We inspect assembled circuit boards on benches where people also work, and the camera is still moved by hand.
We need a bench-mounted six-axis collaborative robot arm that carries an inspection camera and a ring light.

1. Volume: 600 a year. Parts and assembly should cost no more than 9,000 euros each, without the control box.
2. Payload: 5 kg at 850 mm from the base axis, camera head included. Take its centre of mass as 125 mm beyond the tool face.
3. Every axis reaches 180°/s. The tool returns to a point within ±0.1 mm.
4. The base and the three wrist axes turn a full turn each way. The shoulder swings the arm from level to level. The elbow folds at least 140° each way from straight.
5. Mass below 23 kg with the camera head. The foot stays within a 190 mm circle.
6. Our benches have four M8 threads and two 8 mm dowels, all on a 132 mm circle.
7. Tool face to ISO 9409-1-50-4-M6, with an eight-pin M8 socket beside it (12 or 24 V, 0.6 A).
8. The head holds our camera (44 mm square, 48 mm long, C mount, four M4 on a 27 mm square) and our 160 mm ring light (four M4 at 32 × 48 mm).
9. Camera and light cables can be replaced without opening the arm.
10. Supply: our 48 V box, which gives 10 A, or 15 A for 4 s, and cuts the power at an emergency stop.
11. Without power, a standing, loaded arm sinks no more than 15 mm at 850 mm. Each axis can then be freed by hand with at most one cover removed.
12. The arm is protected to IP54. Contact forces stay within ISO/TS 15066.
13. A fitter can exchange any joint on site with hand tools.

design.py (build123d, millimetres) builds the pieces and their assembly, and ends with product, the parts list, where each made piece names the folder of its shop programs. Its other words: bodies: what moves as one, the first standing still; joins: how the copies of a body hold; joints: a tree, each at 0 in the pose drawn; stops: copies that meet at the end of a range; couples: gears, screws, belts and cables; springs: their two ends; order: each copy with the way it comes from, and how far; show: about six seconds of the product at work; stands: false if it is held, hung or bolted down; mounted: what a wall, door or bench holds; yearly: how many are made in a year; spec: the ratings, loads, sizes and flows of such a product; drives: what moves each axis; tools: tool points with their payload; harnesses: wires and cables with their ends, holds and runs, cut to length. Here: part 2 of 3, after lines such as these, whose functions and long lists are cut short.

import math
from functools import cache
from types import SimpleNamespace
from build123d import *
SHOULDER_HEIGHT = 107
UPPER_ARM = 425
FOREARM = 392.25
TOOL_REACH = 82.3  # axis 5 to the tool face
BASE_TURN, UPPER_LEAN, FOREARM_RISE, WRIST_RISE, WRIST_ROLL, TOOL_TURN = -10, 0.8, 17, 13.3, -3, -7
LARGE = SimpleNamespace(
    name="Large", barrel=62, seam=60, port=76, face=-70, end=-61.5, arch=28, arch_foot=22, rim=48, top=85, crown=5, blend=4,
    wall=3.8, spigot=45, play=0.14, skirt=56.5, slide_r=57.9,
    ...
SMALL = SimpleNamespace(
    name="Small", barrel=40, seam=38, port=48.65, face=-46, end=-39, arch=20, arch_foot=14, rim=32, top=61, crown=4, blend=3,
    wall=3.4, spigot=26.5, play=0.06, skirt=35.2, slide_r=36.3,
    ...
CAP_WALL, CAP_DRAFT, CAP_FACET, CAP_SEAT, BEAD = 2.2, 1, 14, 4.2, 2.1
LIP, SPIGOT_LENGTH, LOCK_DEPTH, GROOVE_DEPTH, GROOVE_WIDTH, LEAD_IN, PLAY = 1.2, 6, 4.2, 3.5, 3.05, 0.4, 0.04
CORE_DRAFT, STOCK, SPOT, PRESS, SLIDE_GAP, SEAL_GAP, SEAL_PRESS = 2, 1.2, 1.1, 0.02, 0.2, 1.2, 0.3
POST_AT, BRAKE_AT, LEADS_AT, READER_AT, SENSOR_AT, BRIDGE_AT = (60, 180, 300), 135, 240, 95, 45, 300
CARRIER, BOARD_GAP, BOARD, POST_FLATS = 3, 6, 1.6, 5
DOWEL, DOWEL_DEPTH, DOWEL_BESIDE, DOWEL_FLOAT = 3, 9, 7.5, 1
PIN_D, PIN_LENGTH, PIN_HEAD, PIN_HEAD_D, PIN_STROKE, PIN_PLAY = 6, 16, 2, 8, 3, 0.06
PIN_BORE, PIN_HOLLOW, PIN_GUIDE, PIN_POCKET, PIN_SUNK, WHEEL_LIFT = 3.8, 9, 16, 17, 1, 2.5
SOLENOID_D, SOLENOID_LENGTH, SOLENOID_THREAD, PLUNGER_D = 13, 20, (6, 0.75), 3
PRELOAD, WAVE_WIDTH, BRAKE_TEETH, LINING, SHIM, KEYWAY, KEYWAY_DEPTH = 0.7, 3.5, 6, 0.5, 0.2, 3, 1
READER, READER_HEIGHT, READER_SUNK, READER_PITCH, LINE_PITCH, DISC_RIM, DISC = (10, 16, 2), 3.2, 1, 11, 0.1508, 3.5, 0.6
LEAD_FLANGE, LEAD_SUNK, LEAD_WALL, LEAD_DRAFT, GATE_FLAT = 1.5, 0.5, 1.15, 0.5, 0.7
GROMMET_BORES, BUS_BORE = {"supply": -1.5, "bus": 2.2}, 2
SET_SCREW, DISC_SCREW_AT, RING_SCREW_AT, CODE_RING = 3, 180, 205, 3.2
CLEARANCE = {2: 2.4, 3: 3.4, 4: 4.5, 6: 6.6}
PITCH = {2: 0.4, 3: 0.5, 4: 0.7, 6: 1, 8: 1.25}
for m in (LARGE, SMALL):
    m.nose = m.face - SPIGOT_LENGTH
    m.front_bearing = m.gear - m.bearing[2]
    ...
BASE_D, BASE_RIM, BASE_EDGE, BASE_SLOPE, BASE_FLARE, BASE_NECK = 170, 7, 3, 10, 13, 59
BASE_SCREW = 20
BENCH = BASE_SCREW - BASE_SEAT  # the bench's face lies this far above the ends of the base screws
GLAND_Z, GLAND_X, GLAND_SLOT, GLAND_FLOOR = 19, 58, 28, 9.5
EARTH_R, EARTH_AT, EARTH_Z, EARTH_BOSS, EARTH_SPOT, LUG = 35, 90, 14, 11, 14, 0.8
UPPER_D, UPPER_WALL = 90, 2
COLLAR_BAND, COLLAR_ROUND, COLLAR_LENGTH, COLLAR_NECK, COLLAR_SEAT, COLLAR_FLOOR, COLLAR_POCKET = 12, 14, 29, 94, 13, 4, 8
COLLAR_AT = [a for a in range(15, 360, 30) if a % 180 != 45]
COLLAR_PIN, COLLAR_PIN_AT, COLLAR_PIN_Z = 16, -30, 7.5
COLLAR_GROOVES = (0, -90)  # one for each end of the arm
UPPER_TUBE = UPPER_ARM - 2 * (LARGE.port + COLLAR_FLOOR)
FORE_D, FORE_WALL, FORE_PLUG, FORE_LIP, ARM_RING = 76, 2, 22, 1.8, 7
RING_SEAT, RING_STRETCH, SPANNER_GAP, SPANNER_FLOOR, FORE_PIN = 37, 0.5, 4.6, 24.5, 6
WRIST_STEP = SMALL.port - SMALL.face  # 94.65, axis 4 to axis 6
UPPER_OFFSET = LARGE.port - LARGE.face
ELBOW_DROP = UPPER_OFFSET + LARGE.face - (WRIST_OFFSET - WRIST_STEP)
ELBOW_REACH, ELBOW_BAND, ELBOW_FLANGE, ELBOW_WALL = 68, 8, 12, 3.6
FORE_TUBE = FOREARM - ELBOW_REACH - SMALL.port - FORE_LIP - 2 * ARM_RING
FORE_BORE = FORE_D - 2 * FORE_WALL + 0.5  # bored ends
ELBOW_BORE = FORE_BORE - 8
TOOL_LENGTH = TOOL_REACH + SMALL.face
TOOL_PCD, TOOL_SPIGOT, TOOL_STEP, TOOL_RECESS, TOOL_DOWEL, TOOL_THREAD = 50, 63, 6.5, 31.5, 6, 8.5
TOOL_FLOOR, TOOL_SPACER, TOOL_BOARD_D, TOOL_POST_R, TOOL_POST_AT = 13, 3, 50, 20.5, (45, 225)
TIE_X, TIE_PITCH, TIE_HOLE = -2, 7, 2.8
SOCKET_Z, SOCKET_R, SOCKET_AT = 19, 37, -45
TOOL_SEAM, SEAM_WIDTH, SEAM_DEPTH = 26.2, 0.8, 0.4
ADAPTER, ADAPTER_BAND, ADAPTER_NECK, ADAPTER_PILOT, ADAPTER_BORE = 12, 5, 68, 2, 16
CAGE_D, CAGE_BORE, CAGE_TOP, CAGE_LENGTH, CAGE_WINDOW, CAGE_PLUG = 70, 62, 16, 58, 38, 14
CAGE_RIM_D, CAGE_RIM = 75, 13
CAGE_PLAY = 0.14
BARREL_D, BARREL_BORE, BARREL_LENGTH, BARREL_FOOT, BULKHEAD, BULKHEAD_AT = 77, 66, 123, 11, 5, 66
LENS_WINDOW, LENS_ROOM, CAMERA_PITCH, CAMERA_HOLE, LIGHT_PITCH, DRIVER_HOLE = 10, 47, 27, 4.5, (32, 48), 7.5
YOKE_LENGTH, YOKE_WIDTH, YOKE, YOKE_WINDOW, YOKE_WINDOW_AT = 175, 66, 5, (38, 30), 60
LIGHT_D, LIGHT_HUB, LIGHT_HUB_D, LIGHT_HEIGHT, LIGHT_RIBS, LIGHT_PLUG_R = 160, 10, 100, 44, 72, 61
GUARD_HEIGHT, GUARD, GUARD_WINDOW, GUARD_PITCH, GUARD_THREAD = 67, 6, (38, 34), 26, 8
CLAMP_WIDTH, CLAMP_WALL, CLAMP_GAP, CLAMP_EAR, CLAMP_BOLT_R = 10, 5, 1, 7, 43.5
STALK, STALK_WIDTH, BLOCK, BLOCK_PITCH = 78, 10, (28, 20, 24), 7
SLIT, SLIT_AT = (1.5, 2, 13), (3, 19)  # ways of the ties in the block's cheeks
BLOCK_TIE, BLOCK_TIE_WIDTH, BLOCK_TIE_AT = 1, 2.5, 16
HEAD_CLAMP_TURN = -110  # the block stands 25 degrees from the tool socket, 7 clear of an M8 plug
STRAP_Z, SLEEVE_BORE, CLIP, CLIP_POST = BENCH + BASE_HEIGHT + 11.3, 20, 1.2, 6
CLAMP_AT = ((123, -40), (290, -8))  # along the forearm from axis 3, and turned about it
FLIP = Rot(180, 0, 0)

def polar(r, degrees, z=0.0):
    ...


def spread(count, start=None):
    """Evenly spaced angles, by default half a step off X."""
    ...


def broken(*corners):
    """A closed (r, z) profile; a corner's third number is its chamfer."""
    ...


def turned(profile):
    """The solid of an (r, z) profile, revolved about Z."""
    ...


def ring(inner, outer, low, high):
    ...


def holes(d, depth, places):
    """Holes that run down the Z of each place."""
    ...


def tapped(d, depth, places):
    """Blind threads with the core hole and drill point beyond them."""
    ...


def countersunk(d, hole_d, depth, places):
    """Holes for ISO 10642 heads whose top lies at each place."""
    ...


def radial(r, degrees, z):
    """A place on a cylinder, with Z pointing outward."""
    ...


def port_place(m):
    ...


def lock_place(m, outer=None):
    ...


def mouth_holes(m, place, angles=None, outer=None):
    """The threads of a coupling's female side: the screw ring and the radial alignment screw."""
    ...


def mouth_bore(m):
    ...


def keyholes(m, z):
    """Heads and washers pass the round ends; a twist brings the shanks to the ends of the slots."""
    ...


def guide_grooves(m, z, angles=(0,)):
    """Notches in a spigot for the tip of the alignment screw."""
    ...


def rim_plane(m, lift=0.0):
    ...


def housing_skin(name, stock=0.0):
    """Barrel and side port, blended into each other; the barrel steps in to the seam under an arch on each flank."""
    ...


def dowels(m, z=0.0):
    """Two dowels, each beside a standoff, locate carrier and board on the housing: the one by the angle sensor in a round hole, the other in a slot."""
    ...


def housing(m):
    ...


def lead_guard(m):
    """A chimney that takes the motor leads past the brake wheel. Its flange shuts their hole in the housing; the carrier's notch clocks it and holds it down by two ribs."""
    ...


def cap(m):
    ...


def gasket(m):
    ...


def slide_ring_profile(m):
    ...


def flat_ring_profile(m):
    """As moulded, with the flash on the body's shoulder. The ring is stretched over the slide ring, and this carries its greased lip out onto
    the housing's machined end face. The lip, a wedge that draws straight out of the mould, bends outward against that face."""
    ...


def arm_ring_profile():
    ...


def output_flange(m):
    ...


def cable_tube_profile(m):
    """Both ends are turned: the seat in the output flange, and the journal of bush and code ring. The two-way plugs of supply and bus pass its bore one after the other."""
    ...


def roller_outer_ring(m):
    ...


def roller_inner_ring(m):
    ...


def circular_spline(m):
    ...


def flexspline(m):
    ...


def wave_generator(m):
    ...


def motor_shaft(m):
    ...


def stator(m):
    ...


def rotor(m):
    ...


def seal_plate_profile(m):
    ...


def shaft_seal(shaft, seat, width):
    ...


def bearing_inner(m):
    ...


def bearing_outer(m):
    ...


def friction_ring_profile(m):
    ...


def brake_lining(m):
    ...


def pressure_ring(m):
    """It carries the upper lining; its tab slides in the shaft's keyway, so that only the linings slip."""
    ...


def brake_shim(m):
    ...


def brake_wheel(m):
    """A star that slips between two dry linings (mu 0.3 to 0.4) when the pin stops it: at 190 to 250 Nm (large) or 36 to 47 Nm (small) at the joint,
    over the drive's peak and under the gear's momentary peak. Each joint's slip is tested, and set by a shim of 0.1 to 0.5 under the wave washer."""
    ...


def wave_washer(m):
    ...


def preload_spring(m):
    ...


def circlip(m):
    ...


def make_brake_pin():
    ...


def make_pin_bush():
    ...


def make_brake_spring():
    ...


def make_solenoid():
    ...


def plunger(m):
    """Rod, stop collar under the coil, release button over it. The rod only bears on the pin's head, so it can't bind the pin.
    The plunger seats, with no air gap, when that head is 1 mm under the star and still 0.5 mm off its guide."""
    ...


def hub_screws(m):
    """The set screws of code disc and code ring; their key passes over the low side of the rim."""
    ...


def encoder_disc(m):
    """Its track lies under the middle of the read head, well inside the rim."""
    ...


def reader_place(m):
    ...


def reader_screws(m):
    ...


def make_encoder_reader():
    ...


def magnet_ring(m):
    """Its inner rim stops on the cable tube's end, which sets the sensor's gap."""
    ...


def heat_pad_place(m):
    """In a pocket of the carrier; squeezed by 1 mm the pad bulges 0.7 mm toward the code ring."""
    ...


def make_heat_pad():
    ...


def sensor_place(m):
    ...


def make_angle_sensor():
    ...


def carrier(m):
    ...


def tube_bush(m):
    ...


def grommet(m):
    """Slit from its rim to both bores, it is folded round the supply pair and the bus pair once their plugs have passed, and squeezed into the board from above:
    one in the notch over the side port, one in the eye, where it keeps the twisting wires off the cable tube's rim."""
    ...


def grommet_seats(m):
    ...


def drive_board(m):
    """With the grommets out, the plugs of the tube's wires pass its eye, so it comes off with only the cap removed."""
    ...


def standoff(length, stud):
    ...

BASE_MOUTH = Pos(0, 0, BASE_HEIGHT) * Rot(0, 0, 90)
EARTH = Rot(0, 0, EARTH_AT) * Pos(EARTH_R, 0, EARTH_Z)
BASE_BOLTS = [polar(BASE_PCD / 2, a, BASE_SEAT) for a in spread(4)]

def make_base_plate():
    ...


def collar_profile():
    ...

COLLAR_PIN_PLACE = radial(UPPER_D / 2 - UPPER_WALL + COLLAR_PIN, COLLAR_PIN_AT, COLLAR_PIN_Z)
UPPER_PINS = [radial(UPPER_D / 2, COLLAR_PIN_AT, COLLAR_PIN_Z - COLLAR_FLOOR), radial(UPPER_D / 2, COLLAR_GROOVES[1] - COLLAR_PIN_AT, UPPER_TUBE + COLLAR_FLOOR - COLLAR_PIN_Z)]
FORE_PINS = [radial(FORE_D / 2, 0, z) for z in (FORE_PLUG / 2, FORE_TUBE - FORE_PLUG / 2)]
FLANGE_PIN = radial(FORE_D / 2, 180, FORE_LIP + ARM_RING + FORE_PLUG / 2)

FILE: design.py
def make_collar():
    m = LARGE
    with BuildPart() as part:
        add(turned(collar_profile()))
        fillet(part.edges().filter_by(GeomType.CIRCLE).filter_by_position(Axis.Z, COLLAR_BAND - 0.1, COLLAR_BAND + 0.1), COLLAR_ROUND)
        tops = [polar(m.bolt_r, a, COLLAR_LENGTH) for a in COLLAR_AT]
        add(holes(COLLAR_POCKET, COLLAR_LENGTH - COLLAR_SEAT, tops), mode=Mode.SUBTRACT)
        add(holes(CLEARANCE[m.bolt], COLLAR_LENGTH, tops), mode=Mode.SUBTRACT)
        add(guide_grooves(m, 0, COLLAR_GROOVES), mode=Mode.SUBTRACT)
        add(holes(DOWEL, COLLAR_PIN + 3, [COLLAR_PIN_PLACE * Pos(0, 0, 2)]), mode=Mode.SUBTRACT)
    return part.part


def upper_tube_profile():
    r, fit, seat = UPPER_D / 2, UPPER_D / 2 - 0.3, COLLAR_LENGTH - COLLAR_FLOOR + 0.2
    return broken((r - UPPER_WALL, 0), (fit, 0, 0.5), (fit, seat), (r, seat + 0.3), (r, UPPER_TUBE - seat - 0.3), (fit, UPPER_TUBE - seat), (fit, UPPER_TUBE, 0.5), (r - UPPER_WALL, UPPER_TUBE))


def make_upper_tube():
    with BuildPart() as part:
        add(turned(upper_tube_profile()))
        add(holes(DOWEL + PLAY / 2, 2 * UPPER_WALL, UPPER_PINS), mode=Mode.SUBTRACT)
    return part.part


ELBOW_MOUTH = Rot(0, 0, 90)
ELBOW_END = radial(ELBOW_REACH, 0, -ELBOW_DROP)
ELBOW_PIN = ELBOW_END * Pos(0, 0, ARM_RING) * FORE_PINS[0]


@cache
def elbow_bend(inset):
    """A reducing bend: round sections that fan from the elbow's seam to the forearm's."""
    depth, steps = ELBOW_DROP - ELBOW_BAND, 6
    sections = []
    for k in range(steps + 1):
        cos, sin, _ = polar(1, 90 * k / steps)
        inner = Vector(ELBOW_REACH - (ELBOW_REACH - LARGE.seam) * cos, 0, -ELBOW_BAND - (depth - FORE_D / 2) * sin)
        outer = Vector(ELBOW_REACH - (ELBOW_REACH + LARGE.seam) * cos, 0, -ELBOW_BAND - (depth + FORE_D / 2) * sin)
        across = inner - outer
        sections.append(Wire.make_circle(across.length / 2 - inset, Plane((inner + outer) / 2, x_dir=across, z_dir=across.cross(Vector(0, 1, 0)))))
    return Solid.make_loft(sections)


def elbow_skin(stock=0.0):
    """The forearm tube stops on the shoulder that carries the arm ring."""
    plug, seat, length = FORE_BORE / 2 - 0.05 + stock, RING_SEAT + stock * 0.9, ARM_RING + FORE_PLUG + stock
    with BuildPart(mode=Mode.PRIVATE) as part:
        add(elbow_bend(0))
        add(turned([(0, -ELBOW_BAND), (LARGE.seam, -ELBOW_BAND), (LARGE.seam, stock), (0, stock * 3.5)]))
        add(turned(broken((0, 0), (seat, 0), (seat, ARM_RING + stock), (plug, ARM_RING + stock), (plug, length, 0.6), (0, length + stock))).moved(ELBOW_END))
    return part.part


def elbow_prints(length):
    plug = ARM_RING + FORE_PLUG + length
    return [*holes(2 * (LARGE.spigot - STOCK), ELBOW_FLANGE + length + 1, [(0, 0, length)]), *holes(ELBOW_BORE, plug + 5, [ELBOW_END * Pos(0, 0, plug)])]


def elbow_core(prints=5):
    with BuildPart(mode=Mode.PRIVATE) as part:
        add(elbow_bend(ELBOW_WALL))
        split(bisect_by=Plane.XY.offset(-ELBOW_FLANGE), keep=Keep.BOTTOM)
        split(bisect_by=Plane.YZ.offset(ELBOW_REACH - 4), keep=Keep.BOTTOM)
        add(elbow_prints(prints))
    return part.part


def make_elbow():
    with BuildPart() as part:
        add(elbow_skin())
        add(elbow_core(), mode=Mode.SUBTRACT)
        add(mouth_bore(LARGE), mode=Mode.SUBTRACT)
        add(mouth_holes(LARGE, ELBOW_MOUTH), mode=Mode.SUBTRACT)
        add(holes(DOWEL, FORE_PIN + 1, [ELBOW_PIN]), mode=Mode.SUBTRACT)
    return part.part


def forearm_tube_profile():
    r, bore, seat = FORE_D / 2, FORE_D / 2 - FORE_WALL, FORE_PLUG + 1
    return broken((FORE_BORE / 2, 0, 0.2), (r, 0, 0.3), (r, FORE_TUBE, 0.3), (FORE_BORE / 2, FORE_TUBE, 0.2),
                  (FORE_BORE / 2, FORE_TUBE - seat), (bore, FORE_TUBE - seat - 0.5), (bore, seat + 0.5), (FORE_BORE / 2, seat))


def make_forearm_tube():
    with BuildPart() as part:
        add(turned(forearm_tube_profile()))
        add(holes(DOWEL + PLAY / 2, 2 * FORE_WALL, FORE_PINS), mode=Mode.SUBTRACT)
    return part.part


def forearm_flange_profile():
    """An open spanner enters the groove under the arm ring; the tube stops on the groove's far wall."""
    m, plug, bore = SMALL, FORE_BORE / 2 - 0.05, SPANNER_FLOOR - 3.5
    wall, back = m.flange + SPANNER_GAP, FORE_LIP + ARM_RING
    return broken((bore, -SPIGOT_LENGTH, 0.5), (m.spigot - m.play / 2, -SPIGOT_LENGTH, LEAD_IN), (m.spigot - m.play / 2, 0), (m.seam, 0), (m.seam, FORE_LIP), (RING_SEAT, FORE_LIP),
                  (RING_SEAT, m.flange), (SPANNER_FLOOR, m.flange), (SPANNER_FLOOR, wall), (RING_SEAT, wall), (RING_SEAT, back), (plug, back),
                  (plug, back + FORE_PLUG, 0.6), (plug - 2.5, back + FORE_PLUG), (plug - 2.5, wall + 3.5), (bore, wall + 3.5, 0.5))


def make_forearm_flange():
    with BuildPart() as part:
        add(turned(forearm_flange_profile()))
        add(keyholes(SMALL, 0), mode=Mode.SUBTRACT)
        add(guide_grooves(SMALL, 0), mode=Mode.SUBTRACT)
        add(holes(DOWEL, FORE_PIN, [FLANGE_PIN]), mode=Mode.SUBTRACT)
    return part.part


# ---------------------------------------------------------------- tool flange
def tool_flange_profile():
    m = SMALL
    return broken((0, TOOL_STEP), (TOOL_RECESS / 2, TOOL_STEP), (TOOL_RECESS / 2, 0, 0.5), (TOOL_SPIGOT / 2, 0, 0.5), (TOOL_SPIGOT / 2, TOOL_STEP), (m.seam, TOOL_STEP, 1),
                  (m.seam, TOOL_LENGTH, 0.3), (m.spigot, TOOL_LENGTH, LEAD_IN), (m.spigot, TOOL_FLOOR), (0, TOOL_FLOOR))


TOOL_MOUTH = Pos(0, 0, TOOL_LENGTH) * Rot(0, 0, 90)
TOOL_POSTS = [polar(TOOL_POST_R, SOCKET_AT + a, TOOL_FLOOR) for a in TOOL_POST_AT]
SOCKET_PLACE = radial(SOCKET_R, SOCKET_AT, SOCKET_Z)
DOWEL_PLACE = Pos(0, TOOL_PCD / 2, 0)


def make_tool_flange():
    with BuildPart() as part:
        add(turned(tool_flange_profile()))
        add(ring(SMALL.seam - SEAM_DEPTH, SMALL.seam, TOOL_SEAM, TOOL_SEAM + SEAM_WIDTH), mode=Mode.SUBTRACT)
        add(mouth_holes(SMALL, TOOL_MOUTH), mode=Mode.SUBTRACT)
        add(tapped(6, TOOL_THREAD, [Pos(polar(TOOL_PCD / 2, a)) * FLIP for a in spread(4)]), mode=Mode.SUBTRACT)
        add(holes(TOOL_DOWEL, TOOL_STEP, [DOWEL_PLACE * FLIP]), mode=Mode.SUBTRACT)
        add(holes(TOOL_DOWEL - 0.2, TOOL_STEP + 1, [DOWEL_PLACE * FLIP]), mode=Mode.SUBTRACT)
        add(tapped(3, 6.5, TOOL_POSTS), mode=Mode.SUBTRACT)
        add(holes(12, 2, [SOCKET_PLACE * Pos(0, 0, 2)]), mode=Mode.SUBTRACT)
        add(holes(8, 12, [SOCKET_PLACE]), mode=Mode.SUBTRACT)  # M8 x 1 for the tool socket
    return part.part


def make_tool_board():
    with BuildPart() as part:
        with BuildSketch():
            Circle(TOOL_BOARD_D / 2)
            with Locations(*[polar(TOOL_POST_R, a) for a in TOOL_POST_AT]):
                Circle(1.6, mode=Mode.SUBTRACT)
            with Locations((TIE_X, TIE_PITCH / 2), (TIE_X, -TIE_PITCH / 2)):  # for the tie of the wires that twist in wrist 3
                Circle(TIE_HOLE / 2, mode=Mode.SUBTRACT)
        extrude(amount=BOARD)
    return part.part


def make_tool_socket():
    with BuildPart() as part:
        add(turned(broken((0, -7), (4, -7), (4, 0), (5, 0), (5, 2.5), (4, 2.5), (4, 3.5), (4.6, 3.5), (4.6, 11, 1), (0, 11))))
        with BuildSketch(Plane.XY.offset(4.5)):  # the dust cap's knurl
            with PolarLocations(4.6, 16):
                Rectangle(0.6, 0.7)
        extrude(amount=6.5, mode=Mode.SUBTRACT)
    return part.part


# ---------------------------------------------------------------- inspection head
def adapter_profile():
    return broken((ADAPTER_BORE / 2, 0), (TOOL_SPIGOT / 2 + 0.03, 0), (TOOL_SPIGOT / 2 + 0.03, TOOL_STEP - 0.3, LEAD_IN), (FORE_D / 2, TOOL_STEP - 0.3, 0.5), (FORE_D / 2, -ADAPTER_BAND, 0.5),
                  (ADAPTER_NECK / 2, -ADAPTER_BAND), (ADAPTER_NECK / 2, -ADAPTER, 0.5), (TOOL_RECESS / 2 - PLAY / 2, -ADAPTER),
                  (TOOL_RECESS / 2 - PLAY / 2, -ADAPTER - ADAPTER_PILOT, LEAD_IN), (ADAPTER_BORE / 2, -ADAPTER - ADAPTER_PILOT))


def tool_holes(depth):
    return [*holes(CLEARANCE[6], depth, [polar(TOOL_PCD / 2, a) for a in spread(4)]), *holes(TOOL_DOWEL, depth, [DOWEL_PLACE])]


def make_tool_adapter():
    with BuildPart() as part:
        add(turned(adapter_profile()))
        add(tool_holes(ADAPTER), mode=Mode.SUBTRACT)
    return part.part


def cage_profile():
    end, fit = -CAGE_LENGTH - CAGE_PLUG, (CAGE_D - CAGE_PLAY) / 2
    return broken((TOOL_RECESS / 2, 0, 0.5), (CAGE_RIM_D / 2, 0, 0.5), (CAGE_RIM_D / 2, -CAGE_RIM, 0.5), (fit, -CAGE_RIM),
                  (fit, end, 0.5), (CAGE_BORE / 2, end, 0.5), (CAGE_BORE / 2, -CAGE_TOP), (TOOL_RECESS / 2, -CAGE_TOP))


CAGE_SCREWS = [radial(BARREL_D / 2 - 0.3, a, -CAGE_PLUG / 2) for a in (10, 90, 170)]


def cage_window():
    with BuildSketch(Plane.XZ, mode=Mode.PRIVATE) as sketch:
        with Locations((0, -(CAGE_TOP + 1 + CAGE_LENGTH) / 2)):
            RectangleRounded(CAGE_WINDOW, CAGE_LENGTH - CAGE_TOP - 1, 3.5)
    return sketch.sketch


def make_camera_cage():
    with BuildPart() as part:
        add(turned(cage_profile()))
        add(tool_holes(CAGE_TOP), mode=Mode.SUBTRACT)
        extrude(cage_window(), amount=CAGE_D, both=True, mode=Mode.SUBTRACT)
        add(holes(3, 10, [Pos(0, 0, -CAGE_LENGTH) * place for place in CAGE_SCREWS]), mode=Mode.SUBTRACT)
    return part.part


def barrel_profile():
    return broken((CAGE_D / 2, 0, 0.5), (BARREL_D / 2, 0, 0.5), (BARREL_D / 2, -BARREL_LENGTH, 0.5), (LENS_ROOM / 2, -BARREL_LENGTH, 0.5), (LENS_ROOM / 2, -BULKHEAD_AT - BULKHEAD),
                  (15, -BULKHEAD_AT - BULKHEAD), (15, -BULKHEAD_AT, LEAD_IN), (BARREL_BORE / 2, -BULKHEAD_AT), (BARREL_BORE / 2, -CAGE_PLUG), (CAGE_D / 2, -CAGE_PLUG))


def grid(x, y, z=0.0):
    return [Vector(i * x / 2, j * y / 2, z) for i in (1, -1) for j in (1, -1)]


CAMERA_HOLES = grid(CAMERA_PITCH, CAMERA_PITCH)


def make_camera_barrel():
    top, foot = -BULKHEAD_AT - BULKHEAD, BARREL_FOOT - BARREL_LENGTH
    with BuildPart() as part:
        add(turned(barrel_profile()))
        with BuildSketch(Plane.XY.offset(foot)):  # two flats open the lens's rings to the fingers
            with Locations((0, LENS_WINDOW + 15), (0, -LENS_WINDOW - 15)):
                Rectangle(BARREL_D + 2, 30)
        extrude(amount=top - foot, mode=Mode.SUBTRACT)
        add(holes(CAMERA_HOLE, BULKHEAD, [p - (0, 0, BULKHEAD_AT) for p in CAMERA_HOLES]), mode=Mode.SUBTRACT)
        add(holes(DRIVER_HOLE, BULKHEAD, grid(*LIGHT_PITCH, -BULKHEAD_AT)), mode=Mode.SUBTRACT)  # way of the light's screws and their driver
        add(holes(CLEARANCE[4], BARREL_FOOT, grid(*LIGHT_PITCH, foot)), mode=Mode.SUBTRACT)
        add(countersunk(3, CLEARANCE[3], 6, CAGE_SCREWS), mode=Mode.SUBTRACT)
    return part.part


def make_camera():
    with BuildPart() as part:
        with BuildSketch():
            RectangleRounded(44, 44, 4)
        extrude(amount=48)
        add(holes(30 - PLAY, BULKHEAD + 4.5, [(0, 0, 0)]))
        add(holes(25.4, 7, [(0, 0, 2.5 - BULKHEAD)]), mode=Mode.SUBTRACT)  # C mount
        add(holes(4, 7, [p + (0, 0, 7) for p in CAMERA_HOLES]), mode=Mode.SUBTRACT)
        add(holes(12, 8, [(-9, 0, 56), (9, 0, 56)]))
    return part.part


def make_lens():
    with BuildPart() as part:
        add(turned(broken((0, 4), (12.7, 4), (12.7, 0), (20, 0, 0.5), (20, -9), (19, -9), (19, -11), (20.5, -11), (20.5, -22), (19, -22), (19, -25), (20, -25),
                          (20, -34), (18, -36), (18, -44, 0.5), (15, -44), (15, -42), (0, -42))))
        with BuildSketch(Plane.XY.offset(-34)):  # the focus ring's ribs
            with PolarLocations(20, 36):
                Rectangle(1, 1.4)
        extrude(amount=9, mode=Mode.SUBTRACT)
        add(holes(3.5, 4, [radial(22.7, -55, -5), radial(22.7, -55, -17)]))
    return part.part


def guard_screws():
    return grid(GUARD_PITCH, YOKE_LENGTH - GUARD)


def yoke_outline():
    with BuildSketch(mode=Mode.PRIVATE) as sketch:
        RectangleRounded(YOKE_WIDTH, YOKE_LENGTH + 3, 1)
        Circle(LENS_ROOM / 2, mode=Mode.SUBTRACT)
        with Locations((0, YOKE_WINDOW_AT), (0, -YOKE_WINDOW_AT)):
            RectangleRounded(*YOKE_WINDOW, 3, mode=Mode.SUBTRACT)
        with Locations(*grid(*LIGHT_PITCH)):
            Circle(CLEARANCE[4] / 2, mode=Mode.SUBTRACT)
    return sketch.sketch


def make_light_yoke():
    with BuildPart() as part:
        extrude(yoke_outline(), amount=YOKE)
        add(countersunk(3, CLEARANCE[3], YOKE, [p + (0, 0, YOKE) for p in guard_screws()]), mode=Mode.SUBTRACT)
    return part.part


GUARD_HOLES = [Pos(side * GUARD_PITCH / 2, 0, GUARD / 2) * Rot(-90, 0, 0) for side in (1, -1)]


def guard_outline():
    with BuildSketch(mode=Mode.PRIVATE) as sketch:
        with Locations((0, -GUARD_HEIGHT / 2)):
            RectangleRounded(YOKE_WIDTH, GUARD_HEIGHT, 1)
            RectangleRounded(*GUARD_WINDOW, 3, mode=Mode.SUBTRACT)
    return sketch.sketch


def make_light_guard():
    with BuildPart() as part:
        extrude(guard_outline(), amount=GUARD)
        add(tapped(3, GUARD_THREAD, GUARD_HOLES), mode=Mode.SUBTRACT)
    return part.part


LIGHT_SOCKET = Rot(0, 0, 20) * Pos(-LIGHT_PLUG_R, 0, -LIGHT_HUB)
JACK_D, JACK_PITCH, JACK_SEAT = 2.85, 0.635, 26  # 4-40 UNC
JACKS = [Pos(0, side * 12.5, 0) for side in (1, -1)]  # D-sub 9, IEC 60807


def make_ring_light():
    r, low = LIGHT_D / 2, -LIGHT_HUB - LIGHT_HEIGHT
    with BuildPart() as part:
        add(turned(broken((24, 0), (LIGHT_HUB_D / 2, 0, 1), (LIGHT_HUB_D / 2, -LIGHT_HUB), (r, -LIGHT_HUB, 4), (r, low), (r - 2, low), (r - 2, low + 3), (r - 4, low + 3), (28, low + 22), (24, low + 22))))
        with BuildSketch(Plane.XY.offset(-LIGHT_HUB)):
            with PolarLocations(r, LIGHT_RIBS):
                Rectangle(6, 3)
        extrude(amount=-28, mode=Mode.SUBTRACT)
        add(holes(4, 12, grid(*LIGHT_PITCH)), mode=Mode.SUBTRACT)
        with Locations(LIGHT_SOCKET):
            Box(8, 17, 12, mode=Mode.SUBTRACT)
        add(holes(JACK_D, 6, [LIGHT_SOCKET * jack for jack in JACKS]), mode=Mode.SUBTRACT)
    return part.part


def make_diffuser():
    return ring(25, LIGHT_D / 2 - 2, 0, 3)


def make_light_plug():
    with BuildPart() as part:
        with BuildSketch(Plane.YZ):
            Polygon((-16, 0), (16, 0), (16, 26), (8, 40), (-8, 40), (-16, 26), align=None)
        extrude(amount=8, both=True)
        fillet(part.edges().filter_by(lambda e: e.center().Z > 1), 2)
        Box(7.9, 16.9, 11)
        add(holes(5.4, 15, [jack * Pos(0, 0, JACK_SEAT + 15) for jack in JACKS]), mode=Mode.SUBTRACT)
        add(holes(3.1, JACK_SEAT, [jack * Pos(0, 0, JACK_SEAT) for jack in JACKS]), mode=Mode.SUBTRACT)
        add(turned([(0, 40), *[(r, z + step) for z in range(40, 56, 4) for r, step in ((5.5, 0), (5.5, 1.5), (6.8, 1.5), (6.8, 4))], (0, 56)]))
    return part.part


def make_jack_screw():
    return turned(broken((0, -JACK_SEAT - 4), (JACK_D / 2, -JACK_SEAT - 4, 0.3), (JACK_D / 2, 0), (2.5, 0), (2.5, 18, 0.8), (0, 18)))


# ---------------------------------------------------------------- band clamps of the cable sleeve
def clamp_outline(stalk):
    with BuildSketch(mode=Mode.PRIVATE) as sketch:
        Circle(FORE_D / 2 + CLAMP_WALL)
        RectangleRounded(2 * CLAMP_BOLT_R + 8, 2 * CLAMP_EAR, 1.5)
        if stalk:
            with Locations((0, STALK / 2)):
                Rectangle(STALK_WIDTH, STALK)
        fillet(sketch.vertices().filter_by(lambda v: abs(Vector(v).length - FORE_D / 2 - CLAMP_WALL) < 0.01), 3.2)
        Circle(FORE_D / 2, mode=Mode.SUBTRACT)
        with Locations((0, CLAMP_GAP / 2 - 50)):
            Rectangle(120, 100, mode=Mode.SUBTRACT)
    return sketch.sketch


CLAMP_SCREWS = [Pos(side * CLAMP_BOLT_R, CLAMP_EAR, CLAMP_WIDTH / 2) * Rot(-90, 0, 0) for side in (1, -1)]
BLOCK_SCREWS = [Pos(BLOCK[1] / 2, STALK - 4.5 - k * BLOCK_PITCH, CLAMP_WIDTH / 2) * Rot(0, 90, 0) for k in range(3)]


def make_clamp_strap():
    with BuildPart() as part:
        extrude(clamp_outline(False), amount=CLAMP_WIDTH)
        add(holes(CLEARANCE[3], CLAMP_EAR, CLAMP_SCREWS), mode=Mode.SUBTRACT)
        add(holes(6, 12, [place * Pos(0, 0, 12) for place in CLAMP_SCREWS]), mode=Mode.SUBTRACT)
    return part.part


def make_clamp_saddle():
    with BuildPart() as part:
        extrude(clamp_outline(True), amount=CLAMP_WIDTH)
        add(holes(3, CLAMP_EAR + 4, [place * Pos(0, 0, 4) for place in CLAMP_SCREWS]), mode=Mode.SUBTRACT)
        add(holes(3, BLOCK[1], BLOCK_SCREWS), mode=Mode.SUBTRACT)
    return part.part


def make_cable_block():
    """It straddles the saddle's stalk; a cable tie holds the sleeve against it."""
    length, width, height = BLOCK
    with BuildPart() as part:
        with BuildSketch(Plane.XZ.offset(-STALK)):
            with Locations((0, height / 2)):
                Rectangle(width, height)
            Rectangle(STALK_WIDTH + 0.1, 2 * CLAMP_WIDTH, mode=Mode.SUBTRACT)
        extrude(amount=length)
        with Locations((0, STALK - length / 2, height)):
            Box(width, 14, 6, mode=Mode.SUBTRACT)
        with BuildSketch(Plane.YZ.offset(width / 2), Plane.YZ.offset(-width / 2)):
            with Locations(*[(STALK - y, height) for y in SLIT_AT]):
                SlotOverall(2 * SLIT[2], SLIT[1], rotation=90)
        extrude(amount=SLIT[0], both=True, mode=Mode.SUBTRACT)
        add(holes(CLEARANCE[3], width / 2, BLOCK_SCREWS), mode=Mode.SUBTRACT)
        add(holes(6, 2.5, BLOCK_SCREWS), mode=Mode.SUBTRACT)
    return part.part


# ---------------------------------------------------------------- standard parts
def socket_screw(d, length, sunk=False):
    head = {2: 3.8, 3: 5.5, 4: 7, 6: 10, 8: 13}[d] / 2
    key = 2 if sunk else {2: 1.5, 3: 2.5, 4: 3, 6: 5, 8: 6}[d]
    top = [(d / 2, -0.62 * d), (1.12 * d, 0), (0, 0)] if sunk else [(d / 2, 0), (head, 0), (head, d, d / 10), (0, d)]
    with BuildPart() as part:
        add(turned(broken((0, -length), (d / 2, -length, d / 10), *top)))
        with BuildSketch(Plane.XY.offset(top[-1][1])):
            RegularPolygon(key / 2, 6, major_radius=False)
        extrude(amount=-d / 2, mode=Mode.SUBTRACT)
    return part.part


def make_set_screw():
    with BuildPart() as part:
        add(turned(broken((0, -SET_SCREW), (1, -SET_SCREW, 0.25), (1, 0), (0, 0))))
        with BuildSketch():
            RegularPolygon(0.45, 6, major_radius=False)
        extrude(amount=-1.2, mode=Mode.SUBTRACT)
    return part.part


def dowel(d, length):
    return turned(broken((0, 0), (d / 2, 0, d / 10), (d / 2, length, d / 10), (0, length)))


def coupling_screw(m):
    flats, washer = {3: (5.5, 0.5), 4: (7, 0.8)}[m.bolt]
    with BuildPart() as part:
        add(turned(broken((0, washer - m.bolt_length), (m.bolt / 2, washer - m.bolt_length, 0.3), (m.bolt / 2, 0), (m.bolt, 0), (m.bolt, washer), (0, washer))))
        with BuildSketch(Plane.XY.offset(washer)):
            RegularPolygon(flats / 2, 6, major_radius=False)
        extrude(amount=0.7 * m.bolt)
    return part.part


def make_tie_mount():
    with BuildPart() as part:
        Cylinder(ELBOW_BORE / 2, 12)
        with Locations((-ELBOW_BORE / 2, 0, 0)):
            Box(10, 6, 12, mode=Mode.INTERSECT)
        with Locations((2.5 - ELBOW_BORE / 2, 0, 0)):
            Box(2.2, 6, 5.5, mode=Mode.SUBTRACT)
    return part.part


def make_cable_clip():
    with BuildPart() as part:
        with BuildSketch(Plane.XZ):
            Rectangle(24, CLIP, align=Align.MIN)
            with Locations((24, 4)):
                Circle(4)
                Circle(3, mode=Mode.SUBTRACT)
        extrude(amount=4.5, both=True)
        fillet(part.edges().filter_by(Axis.Z).group_by(Axis.X)[0], 4)
        add(holes(3.2, CLIP, [(4.5, 0, CLIP)]), mode=Mode.SUBTRACT)
    return part.part


def make_base_screw():
    """DIN 7984, with a low head."""
    with BuildPart() as part:
        add(turned(broken((0, -BASE_SCREW), (4, -BASE_SCREW, 0.8), (4, 0), (6.5, 0), (6.5, 5, 1), (0, 5))))
        with BuildSketch(Plane.XY.offset(5)):
            RegularPolygon(2.5, 6, major_radius=False)
        extrude(amount=-3.8, mode=Mode.SUBTRACT)
    return part.part


def make_base_strap():
    with BuildPart() as part:
        with BuildSketch():
            Ellipse(LARGE.seam + 2.2, LARGE.barrel + 1.6)
            Ellipse(LARGE.seam + 0.1, LARGE.barrel - 0.1, mode=Mode.SUBTRACT)
        extrude(amount=10, both=True)
        Box(150, 150, 4.5, rotation=(-4, 0, 0), mode=Mode.INTERSECT)  # it dips under the side port
        with Locations(radial(LARGE.barrel + 3, 210, 2)):
            Box(6, 6, 5)
        add(housing_skin("Large").moved(level(-STRAP_Z) * MODULES[0]), mode=Mode.SUBTRACT)
    return part.part


def make_block_tie():
    length, width, _ = BLOCK
    with BuildPart() as part:
        with BuildSketch():
            RectangleRounded(width + 2 * BLOCK_TIE, length + 2 * BLOCK_TIE, BLOCK_TIE)
            Rectangle(width, length, mode=Mode.SUBTRACT)
        extrude(amount=BLOCK_TIE_WIDTH / 2, both=True)
        with Locations((0, length / 2 + 2.5)):
            Box(4, 5, 4)
    return part.part


def make_gland():
    with BuildPart() as part:
        add(turned([(0, -8), (6, -8), (6, 5.5), (8.4, 5.5), (8.4, 16), (7.9, 17.5), (6, 22), (0, 22)]))
        with BuildSketch():
            RegularPolygon(7.5, 6, major_radius=False, rotation=30)
        extrude(amount=3.5)
        add(holes(6.5, 30, [(0, 0, 22)]), mode=Mode.SUBTRACT)
    return part.part


# ---------------------------------------------------------------- the two sizes of each module piece
def make_large_housing():
    return housing(LARGE)


def make_small_housing():
    return housing(SMALL)


def make_large_cap():
    return cap(LARGE)


def make_small_cap():
    return cap(SMALL)


def make_large_gasket():
    return gasket(LARGE)


def make_small_gasket():
    return gasket(SMALL)


def make_large_slide_ring():
    return turned(slide_ring_profile(LARGE))

def make_small_slide_ring():
    return turned(slide_ring_profile(SMALL))


def make_large_flat_ring():
    return turned(flat_ring_profile(LARGE))


def make_small_flat_ring():
    return turned(flat_ring_profile(SMALL))


def make_large_output_flange():
    return output_flange(LARGE)


def make_small_output_flange():
    return output_flange(SMALL)


def make_large_cable_tube():
    return turned(cable_tube_profile(LARGE))


def make_small_cable_tube():
    return turned(cable_tube_profile(SMALL))


def make_large_motor_shaft():
    return motor_shaft(LARGE)


def make_small_motor_shaft():
    return motor_shaft(SMALL)


def make_large_seal_plate():
    return turned(seal_plate_profile(LARGE))


def make_small_seal_plate():
    return turned(seal_plate_profile(SMALL))


def make_large_friction_ring():
    return turned(friction_ring_profile(LARGE))


def make_small_friction_ring():
    return turned(friction_ring_profile(SMALL))


def make_large_brake_wheel():
    return brake_wheel(LARGE)


def make_small_brake_wheel():
    return brake_wheel(SMALL)


def make_large_pressure_ring():
    return pressure_ring(LARGE)


def make_small_pressure_ring():
    return pressure_ring(SMALL)


def make_large_lead_guard():
    return lead_guard(LARGE)


def make_small_lead_guard():
    return lead_guard(SMALL)


def make_large_carrier():
    return carrier(LARGE)


def make_small_carrier():
    return carrier(SMALL)


def make_large_drive_board():
    return drive_board(LARGE)


def make_small_drive_board():
    return drive_board(SMALL)


def make_arm_ring():
    return turned(arm_ring_profile())


# ---------------------------------------------------------------- where the axes lie
def heading(rise):
    """A direction in the arm's plane: toward -X, and up by that angle."""
    return Vector(-math.cos(math.radians(rise)), 0, math.sin(math.radians(rise)))


def frame(origin, x, z):
    return Plane(origin, x_dir=x, z_dir=z).location


def point(place, *xyz):
    return [round(v, 3) for v in (place * Pos(*xyz)).position]


def way(place, *xyz):
    return [round(v, 7) for v in ((place * Pos(*xyz)).position - place.position).normalized()]


ACROSS, UP = Vector(0, 1, 0), Vector(0, 0, 1)
UPPER_WAY, FORE_WAY, WRIST_WAY = heading(90 + UPPER_LEAN), heading(FOREARM_RISE), heading(WRIST_RISE)
TOOL_WAY = heading(WRIST_RISE - 90).rotate(Axis((0, 0, 0), WRIST_WAY), WRIST_ROLL)
TURRET = UP * (BENCH + SHOULDER_HEIGHT)
SHOULDER = TURRET + ACROSS * UPPER_OFFSET
ELBOW = SHOULDER + UPPER_WAY * UPPER_ARM
WRIST_1 = ELBOW + ACROSS * (LARGE.face - ELBOW_DROP) + FORE_WAY * FOREARM
WRIST_2 = WRIST_1 + ACROSS * WRIST_STEP
WRIST_3 = WRIST_2 + WRIST_WAY * WRIST_STEP

AXES = ["base", "shoulder", "elbow", "wrist 1", "wrist 2", "wrist 3"]
SIZES = [LARGE] * 3 + [SMALL] * 3
MODULES = [frame(TURRET, ACROSS, UP), frame(SHOULDER, UPPER_WAY, ACROSS), frame(ELBOW, -UPPER_WAY, ACROSS),
           frame(WRIST_1, -FORE_WAY, -ACROSS), frame(WRIST_2, -ACROSS, -WRIST_WAY), frame(WRIST_3, -WRIST_WAY, -TOOL_WAY)]
PORTS = [place * port_place(m) for place, m in zip(MODULES, SIZES)]
BASE = Pos(0, 0, BENCH) * Rot(0, 0, BASE_TURN)
ELBOW_PIECE = frame(ELBOW + ACROSS * LARGE.face, FORE_WAY, ACROSS)
TOOL = frame(WRIST_3 + TOOL_WAY * TOOL_REACH, -WRIST_WAY, -TOOL_WAY) * Rot(0, 0, TOOL_TURN)
MOUTHS = [BASE * BASE_MOUTH, PORTS[0], ELBOW_PIECE * ELBOW_MOUTH, PORTS[4], PORTS[5], TOOL * TOOL_MOUTH]  # what each output is screwed to
OUTPUTS = [mouth * Pos(0, 0, -m.face) for mouth, m in zip(MOUTHS, SIZES)]
COLLARS = [PORTS[1] * Rot(0, 0, 90), PORTS[2]]
CAGE = TOOL * Pos(0, 0, -ADAPTER)
BARREL = CAGE * Pos(0, 0, -CAGE_LENGTH)
CAMERA = BARREL * Pos(0, 0, -BULKHEAD_AT)
LIGHT = BARREL * Pos(0, 0, -BARREL_LENGTH - YOKE)
LIGHT_PLUG = LIGHT * LIGHT_SOCKET
CLAMPS = [*[frame(WRIST_1 + FORE_WAY * (along - FOREARM), -ACROSS, -FORE_WAY) * Rot(0, 0, 180 + turn) for along, turn in CLAMP_AT],
          TOOL * Pos(0, 0, 0.6 - ADAPTER_BAND) * Rot(0, 0, HEAD_CLAMP_TURN)]
FORE = ELBOW_PIECE * ELBOW_END * Pos(0, 0, ARM_RING)
TIE_MOUNTS = [ELBOW_PIECE * ELBOW_END * Pos(0, 0, 18) * Rot(0, 0, a) for a in (0, 30)]  # for the supply and the bus
CLIP_PLACE = MODULES[3] * Pos(polar(SMALL.post_r, POST_AT[0], SMALL.top - CAP_SEAT + CLIP_POST)) * Rot(0, 0, 75)
GLAND = BASE * radial(GLAND_X, 0, GLAND_Z)
TOOL_BOARD = TOOL * Pos(0, 0, TOOL_FLOOR + TOOL_SPACER) * Rot(0, 0, SOCKET_AT)


def fitted(places, m, piece, spots):
    """Copies of a piece in each of the three modules of one size."""
    return [place * spot * piece for place, size in zip(places, SIZES) if size is m for spot in spots or [Location()]]


def housed(m, piece, *spots):
    return fitted(MODULES, m, piece, spots)


def output(m, piece, *spots):
    return fitted(OUTPUTS, m, piece, spots)


def level(z):
    return Pos(0, 0, z)


def posts(m, z):
    return [Pos(polar(m.post_r, a, z)) * Rot(0, 0, a + 30) for a in POST_AT]


def brake(m, z):
    return Pos(polar(m.pin_r, BRAKE_AT, z))


def both(piece, spots):
    return [copy for m in (LARGE, SMALL) for copy in housed(m, piece, *spots(m))]


def copies(piece, places):
    return [place * piece for place in places]


def screw_ring(m, mouths, z, angles=None):
    return [mouth * Pos(polar(m.bolt_r, a, z)) for mouth in mouths for a in angles or m.bolt_at]


def gear_screws(m):
    return [Pos(polar(m.gear_bolt_r, a, m.ring)) * FLIP for a in spread(m.gear_bolts, 0)]


def output_screws(m):
    return [Pos(polar(m.out_bolt_r, a, m.nose + m.sunk)) * FLIP for a in spread(m.out_bolts)]


# (joint, place); on wrist 1 the cable clip's standoff takes the place of the first
CAP_SCREWS = [(k, MODULES[k] * spot) for k, m in enumerate(SIZES) for spot in posts(m, m.top - CAP_SEAT)[k == 3:]]

if __name__ == "__main__":
    L, S = LARGE, SMALL
    assembly = Compound(children=[
        BASE * make_base_plate(),  # Base plate-1
        GLAND * make_gland(),  # Cable gland-1
        BASE * EARTH * level(LUG) * socket_screw(4, 6),  # Earth screw-1
        *copies(make_base_screw(), [BASE * Pos(p) for p in BASE_BOLTS]),  # Base screw
        level(STRAP_Z) * make_base_strap(),  # Base strap-1
        *housed(L, make_large_housing()),  # Large housing
        *housed(L, make_large_cap()),  # Large cap
        *housed(L, make_large_gasket(), rim_plane(L).location),  # Large gasket
        *housed(L, stator(L)),  # Large stator
        *housed(L, rotor(L)),  # Large rotor
        *housed(L, make_large_motor_shaft()),  # Large motor shaft
        *housed(L, bearing_inner(L), level(L.front_bearing), level(L.rear_bearing)),  # Large bearing inner ring
        *housed(L, bearing_outer(L), level(L.front_bearing), level(L.rear_bearing)),  # Large bearing outer ring
        *housed(L, make_large_seal_plate()),  # Large seal plate
        *housed(L, shaft_seal(*L.seal), level(L.shoulder)),  # Large shaft seal
        *output(L, shaft_seal(*L.nose_seal), level(L.seal_floor) * FLIP),  # Large output seal
        *housed(L, flexspline(L)),  # Large flexspline
        *housed(L, wave_generator(L)),  # Large wave generator
        *output(L, circular_spline(L)),  # Large circular spline
        *housed(L, roller_outer_ring(L)),  # Large roller outer ring
        *output(L, roller_inner_ring(L)),  # Large roller inner ring
        *housed(L, socket_screw(L.bolt, L.gear_bolt_length), *gear_screws(L)),  # Large gear screw
        *output(L, make_large_output_flange()),  # Large output flange
        *output(L, make_large_cable_tube()),  # Large cable tube
        *output(L, make_large_slide_ring()),  # Large slide ring
        *output(L, make_large_flat_ring()),  # Large flat ring
        *output(L, socket_screw(L.bolt, L.out_bolt_length), *output_screws(L)),  # Large output screw
        *output(L, preload_spring(L), level(L.front_bearing)),  # Large preload spring
        *output(L, socket_screw(3, 6), Pos(L.grease_r, 0, L.nose + L.sunk) * FLIP),  # Large grease screw
        *housed(L, make_large_friction_ring()),  # Large friction ring
        *housed(L, make_large_brake_wheel(), level(L.wheel_z)),  # Large brake wheel
        *housed(L, brake_lining(L), level(L.wheel_z - LINING), level(L.pressure_z - LINING)),  # Large brake lining
        *housed(L, make_large_pressure_ring(), level(L.pressure_z)),  # Large pressure ring
        *housed(L, brake_shim(L), level(L.pressure_z + L.pressure_ring)),  # Large brake shim
        *housed(L, wave_washer(L), level(L.clip_z)),  # Large wave washer
        *housed(L, circlip(L), level(L.clip_z)),  # Large snap ring
        *housed(L, plunger(L), brake(L, L.wheel_z + PIN_HEAD)),  # Large solenoid plunger
        *housed(L, make_solenoid(), brake(L, L.carrier + CARRIER)),  # Large solenoid
        *housed(L, encoder_disc(L)),  # Large encoder disc
        *housed(L, make_large_carrier(), level(L.carrier)),  # Large carrier
        *housed(L, tube_bush(L), level(L.carrier)),  # Large tube bush
        *housed(L, make_large_lead_guard(), Rot(0, 0, LEADS_AT) * Pos(L.lead_r, 0, L.floor - LEAD_SUNK)),  # Large lead guard
        *housed(L, grommet(L), *(level(L.board) * seat for seat in grommet_seats(L))),  # Large grommet
        *housed(L, magnet_ring(L)),  # Large encoder ring
        *housed(L, make_large_drive_board(), level(L.board)),  # Large drive board
        *housed(S, make_small_housing()),  # Small housing
        *housed(S, make_small_cap()),  # Small cap
        *housed(S, make_small_gasket(), rim_plane(S).location),  # Small gasket
        *housed(S, stator(S)),  # Small stator
        *housed(S, rotor(S)),  # Small rotor
        *housed(S, make_small_motor_shaft()),  # Small motor shaft
        *housed(S, bearing_inner(S), level(S.front_bearing), level(S.rear_bearing)),  # Small bearing inner ring
        *housed(S, bearing_outer(S), level(S.front_bearing), level(S.rear_bearing)),  # Small bearing outer ring
        *housed(S, make_small_seal_plate()),  # Small seal plate
        *housed(S, shaft_seal(*S.seal), level(S.shoulder)),  # Small shaft seal
        *output(S, shaft_seal(*S.nose_seal), level(S.seal_floor) * FLIP),  # Small output seal
        *housed(S, flexspline(S)),  # Small flexspline
        *housed(S, wave_generator(S)),  # Small wave generator
        *output(S, circular_spline(S)),  # Small circular spline
        *housed(S, roller_outer_ring(S)),  # Small roller outer ring
        *output(S, roller_inner_ring(S)),  # Small roller inner ring
        *housed(S, socket_screw(S.bolt, S.gear_bolt_length), *gear_screws(S)),  # Small gear screw
        *output(S, make_small_output_flange()),  # Small output flange
        *output(S, make_small_cable_tube()),  # Small cable tube
        *output(S, make_small_slide_ring()),  # Small slide ring
        *output(S, make_small_flat_ring()),  # Small flat ring
        *output(S, socket_screw(S.bolt, S.out_bolt_length), *output_screws(S)),  # Small output screw
        *output(S, preload_spring(S), level(S.front_bearing)),  # Small preload spring
        *output(S, socket_screw(3, 6), Pos(S.grease_r, 0, S.nose + S.sunk) * FLIP),  # Small grease screw
        *housed(S, make_small_friction_ring()),  # Small friction ring
        *housed(S, make_small_brake_wheel(), level(S.wheel_z)),  # Small brake wheel
        *housed(S, brake_lining(S), level(S.wheel_z - LINING), level(S.pressure_z - LINING)),  # Small brake lining
        *housed(S, make_small_pressure_ring(), level(S.pressure_z)),  # Small pressure ring
        *housed(S, brake_shim(S), level(S.pressure_z + S.pressure_ring)),  # Small brake shim
        *housed(S, wave_washer(S), level(S.clip_z)),  # Small wave washer
        *housed(S, circlip(S), level(S.clip_z)),  # Small snap ring
        *housed(S, plunger(S), brake(S, S.wheel_z + PIN_HEAD)),  # Small solenoid plunger
        *housed(S, make_solenoid(), brake(S, S.carrier + CARRIER)),  # Small solenoid
        *housed(S, encoder_disc(S)),  # Small encoder disc
        *housed(S, make_small_carrier(), level(S.carrier)),  # Small carrier
        *housed(S, tube_bush(S), level(S.carrier)),  # Small tube bush
        *housed(S, make_small_lead_guard(), Rot(0, 0, LEADS_AT) * Pos(S.lead_r, 0, S.floor - LEAD_SUNK)),  # Small lead guard
        *housed(S, grommet(S), *(level(S.board) * seat for seat in grommet_seats(S))),  # Small grommet
        *housed(S, magnet_ring(S)),  # Small encoder ring
        *housed(S, make_small_drive_board(), level(S.board)),  # Small drive board
        *both(make_brake_pin(), lambda m: [brake(m, m.wheel_z)]),  # Brake pin
        *housed(L, make_pin_bush(), brake(L, L.pin_z)),  # Pin bush
        *both(make_brake_spring(), lambda m: [brake(m, m.pin_z - PIN_POCKET)]),  # Brake spring
        *both(make_set_screw(), hub_screws),  # Hub screw
        *housed(L, dowel(DOWEL, L.dowel), *map(Pos, dowels(L, L.floor - DOWEL_DEPTH))),  # Large board dowel
        *housed(S, dowel(DOWEL, S.dowel), *map(Pos, dowels(S, S.floor - DOWEL_DEPTH))),  # Small board dowel
        *both(make_encoder_reader(), lambda m: [level(m.carrier) * reader_place(m)]),  # Encoder reader
        *both(socket_screw(2, 5), lambda m: [level(m.carrier) * Pos(p) for p in reader_screws(m)]),  # Reader screw
        *both(make_angle_sensor(), lambda m: [level(m.board) * sensor_place(m)]),  # Angle sensor
        *both(make_heat_pad(), lambda m: [level(m.carrier) * heat_pad_place(m)]),  # Heat pad
        *housed(L, standoff(L.post, 6), *posts(L, L.floor)),  # Large carrier standoff
        *housed(S, standoff(S.post, 6), *posts(S, S.floor)),  # Small carrier standoff
        *both(standoff(BOARD_GAP, 8), lambda m: posts(m, m.carrier + CARRIER)),  # Board standoff
        *housed(L, standoff(L.cap_post, 6), *posts(L, L.board + BOARD)),  # Large cap standoff
        *housed(S, standoff(S.cap_post, 6), *posts(S, S.board + BOARD)),  # Small cap standoff
        *copies(socket_screw(3, 8), [spot for _, spot in CAP_SCREWS]),  # Cap screw
        CLIP_PLACE * Pos(-4.5, 0, 0) * make_cable_clip(),  # Cable clip-1
        CLIP_PLACE * level(-CLIP_POST) * standoff(CLIP_POST, 8),  # Clip standoff-1
        CLIP_PLACE * level(CLIP) * socket_screw(3, 5),  # Clip screw-1
        *copies(coupling_screw(L), screw_ring(L, MOUTHS[:3], L.flange)),  # Large coupling screw
        *copies(coupling_screw(S), screw_ring(S, [*MOUTHS[3:], PORTS[3]], S.flange)),  # Small coupling screw
        *copies(socket_screw(3, L.lock_length, True), [MOUTHS[0] * lock_place(L, BASE_NECK), *(mouth * lock_place(L) for mouth in [*MOUTHS[1:3], *PORTS[1:3]])]),  # Large alignment screw
        *copies(socket_screw(3, S.lock_length, True), [mouth * lock_place(S) for mouth in [*MOUTHS[3:], PORTS[3]]]),  # Small alignment screw
        *copies(make_collar(), COLLARS),  # Collar
        *copies(socket_screw(4, 20), screw_ring(L, COLLARS, COLLAR_SEAT, COLLAR_AT)),  # Collar screw
        *copies(dowel(DOWEL, COLLAR_PIN), [place * COLLAR_PIN_PLACE * FLIP for place in COLLARS]),  # Collar pin
        COLLARS[0] * level(COLLAR_FLOOR) * make_upper_tube(),  # Upper tube-1
        ELBOW_PIECE * make_elbow(),  # Elbow-1
        *copies(make_tie_mount(), TIE_MOUNTS),  # Tie mount
        FORE * make_forearm_tube(),  # Forearm tube-1
        *copies(dowel(DOWEL, FORE_PIN), [FORE * place * FLIP for place in FORE_PINS]),  # Forearm pin
        PORTS[3] * make_forearm_flange(),  # Forearm flange-1
        *copies(make_arm_ring(), [ELBOW_PIECE * ELBOW_END, PORTS[3] * level(FORE_LIP)]),  # Arm ring
        TOOL * make_tool_flange(),  # Tool flange-1
        TOOL * SOCKET_PLACE * make_tool_socket(),  # Tool socket-1
        TOOL_BOARD * make_tool_board(),  # Tool board-1
        *copies(ring(1.6, 2.5, 0, TOOL_SPACER), [TOOL * Pos(p) for p in TOOL_POSTS]),  # Tool board spacer
        *copies(socket_screw(3, 10), [TOOL * Pos(p) * level(TOOL_SPACER + BOARD) for p in TOOL_POSTS]),  # Tool board screw
        TOOL * DOWEL_PLACE * level(-22) * dowel(TOOL_DOWEL, 28),  # Tool dowel-1
        TOOL * make_tool_adapter(),  # Tool adapter-1
        CAGE * make_camera_cage(),  # Camera cage-1
        *copies(socket_screw(6, 35), [CAGE * Pos(polar(TOOL_PCD / 2, a, -CAGE_TOP)) * FLIP for a in spread(4)]),  # Tool screw
        BARREL * make_camera_barrel(),  # Camera barrel-1
        *copies(socket_screw(3, 8, True), [BARREL * place for place in CAGE_SCREWS]),  # Barrel screw
        CAMERA * make_camera(),  # Camera-1
        *copies(socket_screw(4, 10), [CAMERA * Pos(p) * level(-BULKHEAD) * FLIP for p in CAMERA_HOLES]),  # Camera screw
        CAMERA * level(-BULKHEAD - 4.5) * make_lens(),  # Lens-1
        LIGHT * make_light_yoke(),  # Light yoke-1
        *copies(make_light_guard(), [LIGHT * Rot(0, 0, a) * Pos(0, GUARD - YOKE_LENGTH / 2, 0) * Rot(90, 0, 0) for a in (0, 180)]),  # Light guard
        *copies(socket_screw(3, 12, True), [LIGHT * Pos(p) * level(YOKE) for p in guard_screws()]),  # Guard screw
        LIGHT * make_ring_light(),  # Ring light-1
        LIGHT * level(-LIGHT_HUB - LIGHT_HEIGHT) * make_diffuser(),  # Diffuser-1
        *copies(socket_screw(4, 25), [LIGHT * Pos(p) for p in grid(*LIGHT_PITCH, YOKE + BARREL_FOOT)]),  # Light screw
        LIGHT_PLUG * make_light_plug(),  # Light plug-1
        *copies(make_jack_screw(), [LIGHT_PLUG * jack * level(JACK_SEAT) for jack in JACKS]),  # Jack screw
        *copies(make_clamp_saddle(), CLAMPS),  # Clamp saddle
        *copies(make_clamp_strap(), [place * Rot(0, 0, 180) for place in CLAMPS]),  # Clamp strap
        *copies(socket_screw(3, 14), [place * Rot(0, 0, 180) * spot for place in CLAMPS for spot in CLAMP_SCREWS]),  # Clamp screw
        *copies(make_cable_block(), CLAMPS),  # Cable block
        *copies(socket_screw(3, 10), [place * spot * level(-2.5) for place in CLAMPS for spot in BLOCK_SCREWS]),  # Block screw
        *copies(make_block_tie(), [place * Pos(0, STALK - BLOCK[0] / 2, BLOCK_TIE_AT) for place in CLAMPS[:2]]),  # Block tie
    ])

# ---------------------------------------------------------------- pieces
WHITE, BLUE, BLACK, BRIGHT = "#e9eef1 paint", "#5fb0d8 plastic", "#1c1f24 anodised aluminium", "aluminium"
WROUGHT, CAST = "aluminium 6061-T6", "aluminium A356"  # the castings leave the foundry in the T6 temper
pieces = {}


def made(name, material, finish, **more):
    pieces[name] = {"folder": name.lower().replace(" ", "_"), "material": material, "finish": finish, **more}


def bought(name, what, material=None, finish=None, grams=None, **more):
    pieces[name] = {"bought": what, **({"material": material, "finish": finish, "grams": grams} if material else {}), **more}


def thread(male, d, start, length, pitch=None):
    return {"male": male, "d": d, "pitch": pitch or PITCH[d], "from": list(start), "to": list(Vector(start) + (0, 0, length))}


def hub_thread(place):
    return {"male": False, "d": 2, "pitch": PITCH[2], "from": point(place, 0, 0, 0.5), "to": point(place, 0, 0, -SET_SCREW)}


for m, gear, motor, ball, grams in (
        (LARGE, "size 25, 140 Nm average, 204 repeated, 369 momentary", "76 x 26, 48 V, 1.7 Nm rated, 4 Nm peak", 6805,
         dict(flex=120, cam=170, spline=180, outer=450, inner=340, stator=390, rotor=200)),
        (SMALL, "size 14, 14 Nm average, 36 repeated, 70 momentary", "50 x 13, 48 V, 0.3 Nm rated, 0.8 Nm peak", 6802,
         dict(flex=40, cam=40, spline=45, outer=155, inner=110, stator=115, rotor=35))):
    n, unit = m.name, f"high-torque hollow strain wave reducer {gear}, 101:1, with sealed crossed roller output bearing"
    made(f"{n} housing", CAST, WHITE)
    made(f"{n} cap", "PC-ABS", BLUE)
    made(f"{n} gasket", "foam", "black rubber")  # closed-cell EPDM
    made(f"{n} motor shaft", "steel C45", "steel")
    made(f"{n} seal plate", WROUGHT, BRIGHT)
    made(f"{n} output flange", "aluminium 7075-T6", BRIGHT)
    made(f"{n} cable tube", "stainless steel 304", "stainless steel")
    made(f"{n} slide ring", "PTFE", "grey plastic")
    made(f"{n} flat ring", "rubber NBR", "#4a5a66 rubber")
    made(f"{n} friction ring", "aluminium 7075-T6", BRIGHT)
    made(f"{n} pressure ring", "stainless steel 430", "stainless steel")
    made(f"{n} lead guard", "PA6", "black plastic")  # flame-retardant, V-0
    made(f"{n} brake wheel", "wear steel 450 HB", "steel")  # phosphated and left dry
    made(f"{n} carrier", WROUGHT, BRIGHT)
    made(f"{n} drive board", "FR4", "green plastic")
    bought(f"{n} stator", f"frameless three-phase servo motor {motor}", "copper", "copper", grams["stator"])
    bought(f"{n} rotor", f"frameless three-phase servo motor {motor}", "steel", "steel", grams["rotor"])
    bought(f"{n} flexspline", unit, "steel", "steel", grams["flex"])
    bought(f"{n} wave generator", unit, "steel", "blackened steel", grams["cam"])
    bought(f"{n} circular spline", unit, "steel", "steel", grams["spline"])
    bought(f"{n} roller outer ring", unit, "steel", "steel", grams["outer"])
    bought(f"{n} roller inner ring", unit, "steel", "steel", grams["inner"],
           threads=[thread(False, m.bolt, polar(m.out_bolt_r, a, m.gear + m.spline), 2.5 * m.bolt) for a in spread(m.out_bolts)])
    bought(f"{n} bearing inner ring", f"BEARING {ball}")  # sealed, 2RS
    bought(f"{n} bearing outer ring", f"BEARING {ball}")
    bought(f"{n} shaft seal", "radial shaft seal {} x {} x {}".format(*m.seal), "rubber NBR", "black rubber", m.seal[2] - 2)
    bought(f"{n} output seal", "radial shaft seal {} x {} x {}".format(*m.nose_seal), "rubber NBR", "black rubber", m.nose_seal[2] - 2)
    bought(f"{n} board dowel", f"ISO2338 {DOWEL}x{m.dowel}")
    bought(f"{n} gear screw", f"ISO4762 M{m.bolt}x{m.gear_bolt_length}")
    bought(f"{n} output screw", f"ISO4762 M{m.bolt}x{m.out_bolt_length}")
    bought(f"{n} grease screw", "ISO4762 M3x6")
    bought(f"{n} alignment screw", f"ISO10642 M3x{m.lock_length}")
    bought(f"{n} coupling screw", f"hexagon head screw M{m.bolt}x{m.bolt_length} with captive washer, DIN 6900-1, class 10.9, zinc flake with lubricant top coat", "steel", "zinc steel", m.bolt - 2,
           threads=[thread(True, m.bolt, (0, 0, 0), 0.8 - m.bolt_length)])
    bought(f"{n} wave washer", f"wave spring washer for a {m.bearing[0]} mm shaft, three turns of {WAVE_WIDTH} x {m.wave_strip} crest to crest, {m.wave_free} mm free, {m.wave_force} N at {m.wave} mm",
           "spring steel", "blackened steel", m.wheel, flexible=True)
    bought(f"{n} brake lining", f"friction washer {2 * m.friction_r} x {m.bearing[0] + 1} x {LINING}, resin-bonded aramid, dry running, mu 0.3 to 0.4 on steel", "bakelite", "#6b5a43 plastic", round(m.friction_r / 40, 1))
    bought(f"{n} brake shim", f"shim ring DIN 988 {m.bearing[0]} x {m.shim_d} x {SHIM}", "steel", "steel", round(m.shim_d / 60, 1))
    bought(f"{n} preload spring", f"wave spring washer for a {m.bearing[1]} mm bearing bore, 2 mm free, {m.bearing[1]} N at {PRELOAD} mm", "spring steel", "blackened steel", 0.5, flexible=True)
    bought(f"{n} snap ring", f"circlip DIN 471 {m.bearing[0]} x {m.clip[1]}", "spring steel", "blackened steel", 1, flexible=True)
    coil = (f"tubular push solenoid {SOLENOID_D} x {SOLENOID_LENGTH}, 12 V 2 W, holds 3.5 N seated, "
            f"starts with 1.7 N at {PIN_STROKE} mm on a 0.1 s pulse of four times that voltage, {m.post} mm rod")
    bought(f"{n} solenoid", coil, "steel", "zinc steel", 8, threads=[thread(True, SOLENOID_THREAD[0], (0, 0, 0), -CARRIER, SOLENOID_THREAD[1])])
    bought(f"{n} solenoid plunger", coil, "steel", "steel", 2)
    bought(f"{n} encoder disc", f"reflective code disc {2 * m.disc_r:g} mm on a hub, {round(2 * math.pi * m.track_r / LINE_PITCH)} lines on an optical radius of {m.track_r} mm", "aluminium", "chrome", round(m.track_r / 4),
           threads=[hub_thread(hub_screws(m)[0])])
    bought(f"{n} encoder ring", f"absolute magnetic code ring {2 * m.code_r} mm on a hub, {m.bush_d} mm bore", "aluminium", "blackened steel", m.bush_d / 2,
           threads=[hub_thread(hub_screws(m)[1])])
    bought(f"{n} grommet", f"split two-cable grommet, {m.eye} mm hole, {m.bundle} and {BUS_BORE} mm bores", "rubber NBR", "black rubber", 0.5)
    bought(f"{n} tube bush", f"flanged polymer plain bearing {m.bush_d} x {m.bush_d + 2} x {CARRIER}", "acetal (POM)", "#d9cf9a plastic", 0.3)
